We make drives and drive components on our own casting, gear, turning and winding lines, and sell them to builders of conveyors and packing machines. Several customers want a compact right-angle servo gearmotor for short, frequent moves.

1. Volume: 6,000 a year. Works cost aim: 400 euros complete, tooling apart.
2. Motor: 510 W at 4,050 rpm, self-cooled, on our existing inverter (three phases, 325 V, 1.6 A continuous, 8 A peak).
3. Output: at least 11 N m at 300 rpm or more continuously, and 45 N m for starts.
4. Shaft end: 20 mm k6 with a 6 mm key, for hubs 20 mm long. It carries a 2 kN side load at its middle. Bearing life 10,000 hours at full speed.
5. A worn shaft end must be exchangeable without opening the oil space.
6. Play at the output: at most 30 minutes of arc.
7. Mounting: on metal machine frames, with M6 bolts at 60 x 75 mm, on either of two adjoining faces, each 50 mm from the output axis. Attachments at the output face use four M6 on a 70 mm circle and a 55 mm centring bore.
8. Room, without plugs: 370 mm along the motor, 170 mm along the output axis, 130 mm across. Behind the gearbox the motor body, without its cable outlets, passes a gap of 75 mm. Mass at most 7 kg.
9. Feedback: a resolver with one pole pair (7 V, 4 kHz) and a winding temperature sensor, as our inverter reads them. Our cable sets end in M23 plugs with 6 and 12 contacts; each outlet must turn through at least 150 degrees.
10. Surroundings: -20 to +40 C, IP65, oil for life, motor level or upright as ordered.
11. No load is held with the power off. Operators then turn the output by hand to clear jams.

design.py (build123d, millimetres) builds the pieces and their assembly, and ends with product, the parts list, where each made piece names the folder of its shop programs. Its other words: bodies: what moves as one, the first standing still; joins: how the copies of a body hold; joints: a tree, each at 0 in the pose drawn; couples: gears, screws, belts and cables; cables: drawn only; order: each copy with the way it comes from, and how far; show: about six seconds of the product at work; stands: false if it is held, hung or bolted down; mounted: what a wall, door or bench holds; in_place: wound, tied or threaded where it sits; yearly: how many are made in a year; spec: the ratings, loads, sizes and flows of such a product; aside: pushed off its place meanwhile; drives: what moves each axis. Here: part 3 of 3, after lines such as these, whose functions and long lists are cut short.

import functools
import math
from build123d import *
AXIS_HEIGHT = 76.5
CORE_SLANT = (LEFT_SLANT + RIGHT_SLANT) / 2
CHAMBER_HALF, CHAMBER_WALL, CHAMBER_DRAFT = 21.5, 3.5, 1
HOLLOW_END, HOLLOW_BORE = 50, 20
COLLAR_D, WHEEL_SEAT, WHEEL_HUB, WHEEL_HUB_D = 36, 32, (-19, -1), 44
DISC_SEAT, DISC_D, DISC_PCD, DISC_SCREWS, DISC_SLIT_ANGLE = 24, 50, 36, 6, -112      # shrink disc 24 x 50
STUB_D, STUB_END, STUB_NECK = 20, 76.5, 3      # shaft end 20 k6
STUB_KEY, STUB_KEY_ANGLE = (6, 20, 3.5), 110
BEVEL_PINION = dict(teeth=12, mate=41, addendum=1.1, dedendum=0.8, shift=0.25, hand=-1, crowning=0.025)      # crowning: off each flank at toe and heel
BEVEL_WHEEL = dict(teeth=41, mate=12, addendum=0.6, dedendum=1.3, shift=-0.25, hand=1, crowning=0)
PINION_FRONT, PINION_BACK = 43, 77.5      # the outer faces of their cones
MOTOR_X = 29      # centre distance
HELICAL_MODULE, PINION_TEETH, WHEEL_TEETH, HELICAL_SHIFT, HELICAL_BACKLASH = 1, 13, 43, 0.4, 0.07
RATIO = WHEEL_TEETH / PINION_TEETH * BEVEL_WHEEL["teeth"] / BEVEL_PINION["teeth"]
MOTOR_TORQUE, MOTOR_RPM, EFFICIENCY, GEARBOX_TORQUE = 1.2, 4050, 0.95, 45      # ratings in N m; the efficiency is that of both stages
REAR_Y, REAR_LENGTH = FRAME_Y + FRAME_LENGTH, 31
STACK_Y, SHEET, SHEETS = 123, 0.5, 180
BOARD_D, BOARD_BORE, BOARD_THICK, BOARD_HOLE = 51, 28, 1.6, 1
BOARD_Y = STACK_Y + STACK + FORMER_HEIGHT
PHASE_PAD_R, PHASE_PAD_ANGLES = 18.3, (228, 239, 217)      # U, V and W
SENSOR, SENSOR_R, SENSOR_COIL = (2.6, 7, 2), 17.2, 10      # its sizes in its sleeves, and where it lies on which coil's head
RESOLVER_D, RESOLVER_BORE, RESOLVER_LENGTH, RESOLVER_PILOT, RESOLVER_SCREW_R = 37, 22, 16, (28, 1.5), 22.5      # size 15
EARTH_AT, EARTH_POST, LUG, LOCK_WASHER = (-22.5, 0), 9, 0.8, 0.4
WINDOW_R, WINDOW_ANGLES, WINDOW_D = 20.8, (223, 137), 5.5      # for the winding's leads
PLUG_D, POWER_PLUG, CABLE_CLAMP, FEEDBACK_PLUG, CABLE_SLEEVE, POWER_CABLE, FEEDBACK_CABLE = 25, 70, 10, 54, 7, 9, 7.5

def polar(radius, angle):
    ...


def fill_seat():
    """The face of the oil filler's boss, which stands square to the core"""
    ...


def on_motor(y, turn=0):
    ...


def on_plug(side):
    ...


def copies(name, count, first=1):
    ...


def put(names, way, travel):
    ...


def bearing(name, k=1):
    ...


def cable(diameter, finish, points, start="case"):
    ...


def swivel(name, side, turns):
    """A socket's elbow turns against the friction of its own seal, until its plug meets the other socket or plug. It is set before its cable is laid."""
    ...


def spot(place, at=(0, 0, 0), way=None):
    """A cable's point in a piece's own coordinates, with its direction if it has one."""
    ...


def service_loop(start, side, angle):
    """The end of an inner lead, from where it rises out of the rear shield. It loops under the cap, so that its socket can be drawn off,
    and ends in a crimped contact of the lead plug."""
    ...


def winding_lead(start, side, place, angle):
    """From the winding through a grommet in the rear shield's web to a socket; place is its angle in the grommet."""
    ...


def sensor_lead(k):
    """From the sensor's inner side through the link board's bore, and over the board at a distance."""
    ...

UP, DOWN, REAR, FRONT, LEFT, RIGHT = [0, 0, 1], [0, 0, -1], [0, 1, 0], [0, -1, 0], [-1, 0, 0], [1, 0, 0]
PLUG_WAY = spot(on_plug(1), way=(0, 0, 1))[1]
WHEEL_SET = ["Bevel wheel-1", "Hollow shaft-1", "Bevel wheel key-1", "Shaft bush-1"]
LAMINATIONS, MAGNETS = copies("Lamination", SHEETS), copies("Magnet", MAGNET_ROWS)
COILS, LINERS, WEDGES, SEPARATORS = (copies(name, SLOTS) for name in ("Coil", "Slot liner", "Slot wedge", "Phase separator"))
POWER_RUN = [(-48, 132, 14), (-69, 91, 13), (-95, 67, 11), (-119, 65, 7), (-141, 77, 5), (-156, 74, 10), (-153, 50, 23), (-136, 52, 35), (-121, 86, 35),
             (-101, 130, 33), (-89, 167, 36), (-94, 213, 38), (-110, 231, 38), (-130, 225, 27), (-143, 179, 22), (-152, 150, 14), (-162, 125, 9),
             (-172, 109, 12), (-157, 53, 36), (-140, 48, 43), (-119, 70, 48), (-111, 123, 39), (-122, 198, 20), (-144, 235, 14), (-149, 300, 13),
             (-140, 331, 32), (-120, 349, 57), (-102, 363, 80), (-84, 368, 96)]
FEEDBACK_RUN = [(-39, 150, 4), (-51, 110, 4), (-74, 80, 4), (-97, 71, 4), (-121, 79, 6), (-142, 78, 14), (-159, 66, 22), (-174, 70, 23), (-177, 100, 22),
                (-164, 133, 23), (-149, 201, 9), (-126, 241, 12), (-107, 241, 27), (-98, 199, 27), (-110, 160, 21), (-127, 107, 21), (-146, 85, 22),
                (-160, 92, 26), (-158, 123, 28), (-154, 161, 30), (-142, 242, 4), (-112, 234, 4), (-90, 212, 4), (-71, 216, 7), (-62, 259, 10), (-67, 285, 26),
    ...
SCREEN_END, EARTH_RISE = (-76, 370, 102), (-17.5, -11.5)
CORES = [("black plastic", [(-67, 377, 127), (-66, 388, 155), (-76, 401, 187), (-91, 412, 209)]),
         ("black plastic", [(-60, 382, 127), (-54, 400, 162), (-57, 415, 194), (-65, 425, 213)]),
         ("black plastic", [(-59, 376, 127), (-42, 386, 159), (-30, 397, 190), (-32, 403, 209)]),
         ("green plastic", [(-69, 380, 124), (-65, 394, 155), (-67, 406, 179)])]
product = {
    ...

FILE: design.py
    "bodies": {
        "case": ["Housing-1"],
        "output": ["Hollow shaft-1", "Bevel wheel-1", "Bevel wheel key-1", "Output spacer-1", *copies("Output bearing inner", 2), "Shaft bush-1", "Stub shaft-1", "Output key-1",
                   "Shrink disc taper-1", "Shrink disc ring-1", *copies("Shrink disc screw", DISC_SCREWS)],
        "pinion shaft": ["Bevel pinion shaft-1", *copies("Pinion bearing inner", 2), *copies("Pinion shim", 2), "Inner spacer-1", "Helical wheel-1", "Helical wheel key-1",
                         "Helical wheel shim-1", "Helical wheel circlip-1"],
        "rotor": ["Rotor shaft-1", "Helical pinion-1", *MAGNETS, "Bandage-1", "Front bearing inner-1", "Rear bearing inner-1", "Rotor circlip-1", "Resolver spacer-1",
                  "Resolver rotor-1", "Rotor washer-1", "Rotor screw-1"],
        "power elbow": ["Power socket elbow-1", "Power plug-1"],
        "feedback elbow": ["Feedback socket elbow-1", "Feedback plug-1"],
    },

    # The screws are set with medium threadlocker, but for the earth screw and those of the shrink disc.
    "joins": [
        *[[name, "Housing-1", "press"] for name in copies("Output bearing outer", 2) + copies("Output seal", 2) + copies("Dowel", 2)],
        *[[name, "Housing-1", "snap"] for name in copies("Output circlip", 2)],
        *[[name, "Hollow shaft-1", "press"] for name in ["Bevel wheel-1", "Bevel wheel key-1", "Shaft bush-1", *copies("Output bearing inner", 2)]],
        # Both are pushed home by hand. The screws draw the ring up the slit taper, which shrinks the hollow shaft's thin end onto the stub; the taper is drawn as tightened
        ["Shrink disc taper-1", "Hollow shaft-1", "press"],
        ["Stub shaft-1", "Hollow shaft-1", "clamp"],
        ["Output key-1", "Stub shaft-1", "press"],
        *[[name, "Bevel pinion shaft-1", "press"] for name in ["Helical wheel-1", "Helical wheel key-1", *copies("Pinion bearing inner", 2)]],
        ["Helical wheel circlip-1", "Bevel pinion shaft-1", "snap"],
        *[[name, "Cover-1", "snap"] for name in copies("Pinion circlip", 2)],
        *[[name, "Cover-1", "press"] for name in copies("Pinion bearing outer", 2)],
        ["Motor seal-1", "Front shield-1", "press"],
        ["Front bearing circlip-1", "Front shield-1", "snap"],
        *[[name, "Rotor shaft-1", "press"] for name in ("Helical pinion-1", "Front bearing inner-1", "Rear bearing inner-1")],
        ["Rotor circlip-1", "Rotor shaft-1", "snap"],
        # Elastic epoxy for 150 C, in lengthwise beads 2 wide at a pitch of 5, which leave it room to yield; a sleeve centres the rings while it cures.
        *[[name, "Rotor shaft-1", "glue"] for name in MAGNETS],
        *[["Bandage-1", name, "glue"] for name in MAGNETS],      # by its own resin
        *[[name, before, "press"] for before, name in zip(LAMINATIONS, LAMINATIONS[1:])],      # by their pegs, in the die
        *[[name, "Frame-1", "press"] for name in LAMINATIONS],      # shrunk in: 0.03 of the fit is left at 130 C, which holds over 50 N m
        ["Coil former-1", LAMINATIONS[0], "glue"],
        ["Coil former-2", LAMINATIONS[-1], "glue"],
        *[[name, "Coil former-2", "glue"] for name in COILS + LINERS],      # the impregnating resin bonds them to the stack and to both formers
        *[[name, "Link board-1", "solder"] for name in COILS],
        *[[name, liner, "glue"] for names in (WEDGES, SEPARATORS) for name, liner in zip(names, LINERS)],      # by the same resin
        ["Link board-1", "Coil former-2", "glue"],
        ["Temperature sensor-1", COILS[SENSOR_COIL], "glue"],
        *[[f"{name} lead plug-1", f"{name} socket-1", "press"] for name in ("Power", "Feedback")],
        *[[name, "Rear shield-1", "press"] for name in copies("Grommet", 2)],      # pushed in until the front lip springs out
    ],
    "joints": [
        {"name": "output", "type": "hinge", "on": "case", "moves": "output", "at": [0, 0, AXIS_HEIGHT], "axis": UP},
        {"name": "pinion shaft", "type": "hinge", "on": "case", "moves": "pinion shaft", "at": [0, (PINION_FRONT + PINION_BACK) / 2, AXIS_HEIGHT], "axis": REAR},
        {"name": "rotor", "type": "hinge", "on": "case", "moves": "rotor", "at": [MOTOR_X, STACK_Y, AXIS_HEIGHT], "axis": REAR},
        swivel("Power", 1, [-1, 264]),
        swivel("Feedback", -1, [-182, 1.5]),
    ],
    "couples": [
        {"follows": "pinion shaft", "drive": "output", "ratio": BEVEL_WHEEL["teeth"] / BEVEL_PINION["teeth"], "between": ["Bevel pinion shaft-1", "Bevel wheel-1"]},
        {"follows": "rotor", "drive": "pinion shaft", "ratio": -WHEEL_TEETH / PINION_TEETH, "between": ["Helical pinion-1", "Helical wheel-1"]},
    ],
    # The motor's peak of 6.2 N m would give 67 at the output, so the inverter limits it to the gearbox's rating.
    "drives": [{"joint": "output", "by": [LAMINATIONS[SHEETS // 2], "Rotor shaft-1"], "rated": round(MOTOR_TORQUE * RATIO * EFFICIENCY, 2), "peak": GEARBOX_TORQUE,
                "speed": int(MOTOR_RPM / RATIO * 6), "brake": False}],
    # Power: the inverter in its cabinet, on 400 V mains, gives three phases of 325 V, 1.6 A rated and 8 A peak; its safe stop input cuts them.
    #   The fuses, the overload model and the cut-out on the winding's temperature are the inverter's.
    #   The heat (46 W of copper loss, cold) leaves through the shrunk-in stack, the frame and the gearbox; the rating holds with the feet on a metal frame.
    #   Power cable 4 x 1 mm2, screened > power plug > power socket > leads U, V, W > link board > four coils in series in each phase > star point.
    #   Earth: green core > power socket > earth lug on the rear shield > bare joint faces > frame and front shield;
    #   from there toothed washers and their screws > cap and housing, and countersunk screws > cover.
    # Feedback: the inverter excites the resolver with 7 V, 4 kHz, 50 mA, and reads sine, cosine and the temperature sensor (2 mA).
    #   Feedback cable, four screened pairs > feedback plug > feedback socket > three pairs to the resolver, one to the sensor. There is no brake and no fan.
    "cables": [
        cable(POWER_CABLE, "#4d5a66 rubber", [spot(on_plug(1), (0, 0, POWER_PLUG + CABLE_CLAMP - 2), (0, 0, 1)), *[[point] for point in POWER_RUN]], "power elbow"),
        cable(POWER_CABLE, "copper", [[POWER_RUN[-1]], [SCREEN_END]]),
        *[cable(2.4, finish, [[point] for point in (SCREEN_END, *run)]) for finish, run in CORES],
        cable(FEEDBACK_CABLE, "black rubber", [spot(on_plug(-1), (0, 0, FEEDBACK_PLUG + CABLE_SLEEVE - 2), (0, 0, 1)), *[[point] for point in FEEDBACK_RUN]], "feedback elbow"),
        *[cable(1.3, finish, winding_lead([spot(on_motor(BOARD_Y + BOARD_THICK), (*polar(PHASE_PAD_R, pad), 0), (0, 0, 1))], 1, WINDOW_ANGLES[0] + 180 - 120 * k, 300 - 60 * k))
          for k, pad, finish in zip((0, 1, -1), PHASE_PAD_ANGLES, ("black plastic", "red plastic", "blue plastic"))],
        cable(1.3, "green plastic", [spot(on_motor(REAR_Y + EARTH_POST + 1.3), (EARTH_AT[0], -8, 0), (0, -1, 0)), spot(on_motor(REAR_Y), (*EARTH_RISE, EARTH_POST + 8), (0, 0, 1)),
                                     *service_loop(EARTH_RISE, 1, 60)]),
        *[cable(0.9, finish, winding_lead(sensor_lead(k), -1, WINDOW_ANGLES[1] + 90 * k, 105 + 15 * k)) for k, finish in ((1, "white plastic"), (-1, "brown plastic"))],
        *[cable(0.9, f"{colour} plastic", service_loop(polar(RESOLVER_BORE / 2 + 3, 135 + 5 * k), -1, 210 + 30 * k)) for k, colour in enumerate(("red", "black", "yellow", "blue", "orange", "white"))],
    ],
    "order": [
        {"put": ["Housing-1"]},
        put("Bevel wheel-1", [*polar(1, 90 - CORE_SLANT), 0], 130),
        {"group": "hollow shaft", "steps": [{"put": ["Hollow shaft-1"]}, put("Bevel wheel key-1", RIGHT, 10), put("Shaft bush-1", UP, 20)]},
        put("@hollow shaft", UP, 130),      # in sight through the open joint face; a sleeve through the lower bore centres the wheel and takes the press's force
        put(copies("Dowel", 2), REAR, 15),
        # The pinion shaft is built into the cover on the bench. The front shim is picked for the pinion's measured distance from the cover's joint face,
        # and the rear one for 0.03 of preload; to change them the shaft is pressed out, with 6 kN on rollers that bear 16.
        # The shim behind the helical wheel is picked last, and fills what these leave up to the circlip.
        {"group": "cover", "steps": [
            {"put": ["Cover-1"]}, put("Pinion circlip-1", FRONT, 20), put("Pinion circlip-2", REAR, 25), put(bearing("Pinion"), FRONT, 20),
            *[put(names, REAR, 40) for names in ("Inner spacer-1", "Pinion shim-2", bearing("Pinion", 2))], put("Pinion shim-1", FRONT, 10),
            put("Bevel pinion shaft-1", FRONT, 60), put("Helical wheel key-1", RIGHT, 4), put("Helical wheel-1", REAR, 25),
            put("Helical wheel shim-1", REAR, 10), put("Helical wheel circlip-1", REAR, 10)]},
        # A closed bead of flange sealant is laid on the housing's degreased rim, inside the screw holes and dowels.
        {**put("@cover", REAR, 60), "aside": {name: [0, 0, -CHAMBER_HALF - WHEEL_HUB[0]] for name in WHEEL_SET}},      # the wheel still lies on the chamber's floor
        put(copies("Cover screw", 2), REAR, 20),
        put("Output spacer-1", DOWN, 60),
        # The lower shim is picked for 0.16 of backlash, with the pattern read through the filler, and the upper one fills what float is left.
        *[put(names, way, 60) for k, way in ((2, DOWN), (1, UP)) for names in (bearing("Output", k), f"Output shim-{k}", f"Output circlip-{k}", f"Output seal-{k}")],
        {"group": "rotor", "steps": [{"put": ["Rotor shaft-1"]}, *[put(name, REAR, 150) for name in MAGNETS],
                                     {"put": ["Bandage-1"], "in_place": "wound"}, put(bearing("Rear"), REAR, 40)]},      # then balanced to G 2.5, and magnetised
        {"group": "stator", "steps": [{"put": [LAMINATIONS[0]]}, *[put(name, REAR, 5) for name in LAMINATIONS[1:]], put("Coil former-1", FRONT, 10),
                                      put("Coil former-2", REAR, 10), put(LINERS, REAR, 100), {"put": COILS, "in_place": "wound"}, put(WEDGES, REAR, 105),
                                      put(SEPARATORS, REAR, 110), put("Temperature sensor-1", REAR, 10), put("Link board-1", REAR, 10)]},
        {"group": "frame", "steps": [{"put": ["Frame-1"]}, put("@stator", REAR, 125)]},      # the frame is at 180 C; a fixture turns the stack to the tie holes
        {"group": "rear shield", "steps": [{"put": ["Rear shield-1"]}, put("O-ring-2", FRONT, 10), put("Wave spring-2", FRONT, 20), put("Wave spring-1", FRONT, 20),
                                           put(copies("Grommet", 2), REAR, 35)]},
        {"group": "motor", "steps": [
            {"put": ["Front shield-1"]}, put(bearing("Front"), REAR, 20), put("Front bearing shim-1", REAR, 10), put("Front bearing circlip-1", REAR, 10),
            put("O-ring-1", REAR, 10), put("@rotor", REAR, 30),
            put("Rotor circlip-1", FRONT, 20), put("Motor seal-1", FRONT, 20), put("Helical pinion-1", FRONT, 40),
            put("@frame", REAR, 165), put("@rear shield", REAR, 45),      # with anaerobic sealant round the tie holes of both joint faces
            put(copies("Tie seal", 4), REAR, 30), put(copies("Tie screw", 4), REAR, 170), put("Earth lug-1", REAR, 30), put("Earth washer-1", REAR, 30), put("Earth screw-1", REAR, 35),
            # The resolver is zeroed coarsely by its rotor, and finely in the stator's slots.
            *[put(names, REAR, 35) for names in ("Resolver spacer-1", "Resolver rotor-1", "Rotor washer-1", "Rotor screw-1", "Resolver stator-1",
                                                 copies("Resolver washer", 2), copies("Resolver screw", 2))],
            # The leads' contacts are drawn out through the wall and snapped into their plugs. Each socket comes with its elbow on, which is swung aside for the screw under it
            put(["Power lead plug-1", "Feedback lead plug-1"], LEFT, 10), put(["Power socket-1", "Feedback socket-1"], LEFT, 10),
            put(copies("Socket screw", 8), LEFT, 20), put("Feedback socket elbow-1", LEFT, 10), put("Power socket elbow-1", LEFT, 10),
            put("Cap gasket-1", REAR, 15), put("Rear cap-1", REAR, 20), put(copies("Cap washer", 4), REAR, 15), put(copies("Cap screw", 4), REAR, 25)]},
        # A second bead is laid on the cover's rim, inside the screw holes, dowels and countersinks; it cures before the oil goes in.
        put("@motor", REAR, 25),      # the rotor turns as its pinion slides into mesh
        put(copies("Flange washer", 2), REAR, 10),
        put(copies("Flange screw", 2) + copies("Ear screw", 2), REAR, 35),      # crosswise, to 10 N m
        put("Plug washer-1", list(fill_seat().z_dir), 10),
        # ISO VG 220 gear oil for life, metered for the mounting position that is ordered: 0.15 litre with the motor level; with the motor upright 0.34
        # of the 0.4 that the gearbox holds, which covers the pinion's bearings and wets the helical teeth.
        put("Oil plug-1", list(fill_seat().z_dir), 15),
        {"group": "stub shaft", "steps": [{"put": ["Stub shaft-1"]}, put("Output key-1", [*polar(1, STUB_KEY_ANGLE), 0], 10)]},
        put("@stub shaft", UP, 135),
        put("Shrink disc taper-1", DOWN, 30),
        put("Shrink disc ring-1", DOWN, 20),
        put(copies("Shrink disc screw", DISC_SCREWS), DOWN, 25),
        put("Feedback plug-1", PLUG_WAY, 15),
        put("Power plug-1", PLUG_WAY, 15),
    ],
    "show": [{"move": {"output": 360}, "seconds": 2.5}, {"move": {"output": 450}, "seconds": 0.8}, {"move": {"output": 540}, "seconds": 0.8}, {"move": {"output": 0}, "seconds": 2.5}],
    "stands": False,
    "mounted": ["Housing-1"],
    "spec": {
        "grams": 6000,
        "volts": 325, "watts": 510, "ip": 65,
        "loads": [{"joint": "output", "newton_metres": GEARBOX_TORQUE}, {"on": "Stub shaft-1", "newtons": 2000, "way": RIGHT, "at": [0, 0, AXIS_HEIGHT + (HOLLOW_END + STUB_END) / 2]}],
    },
}
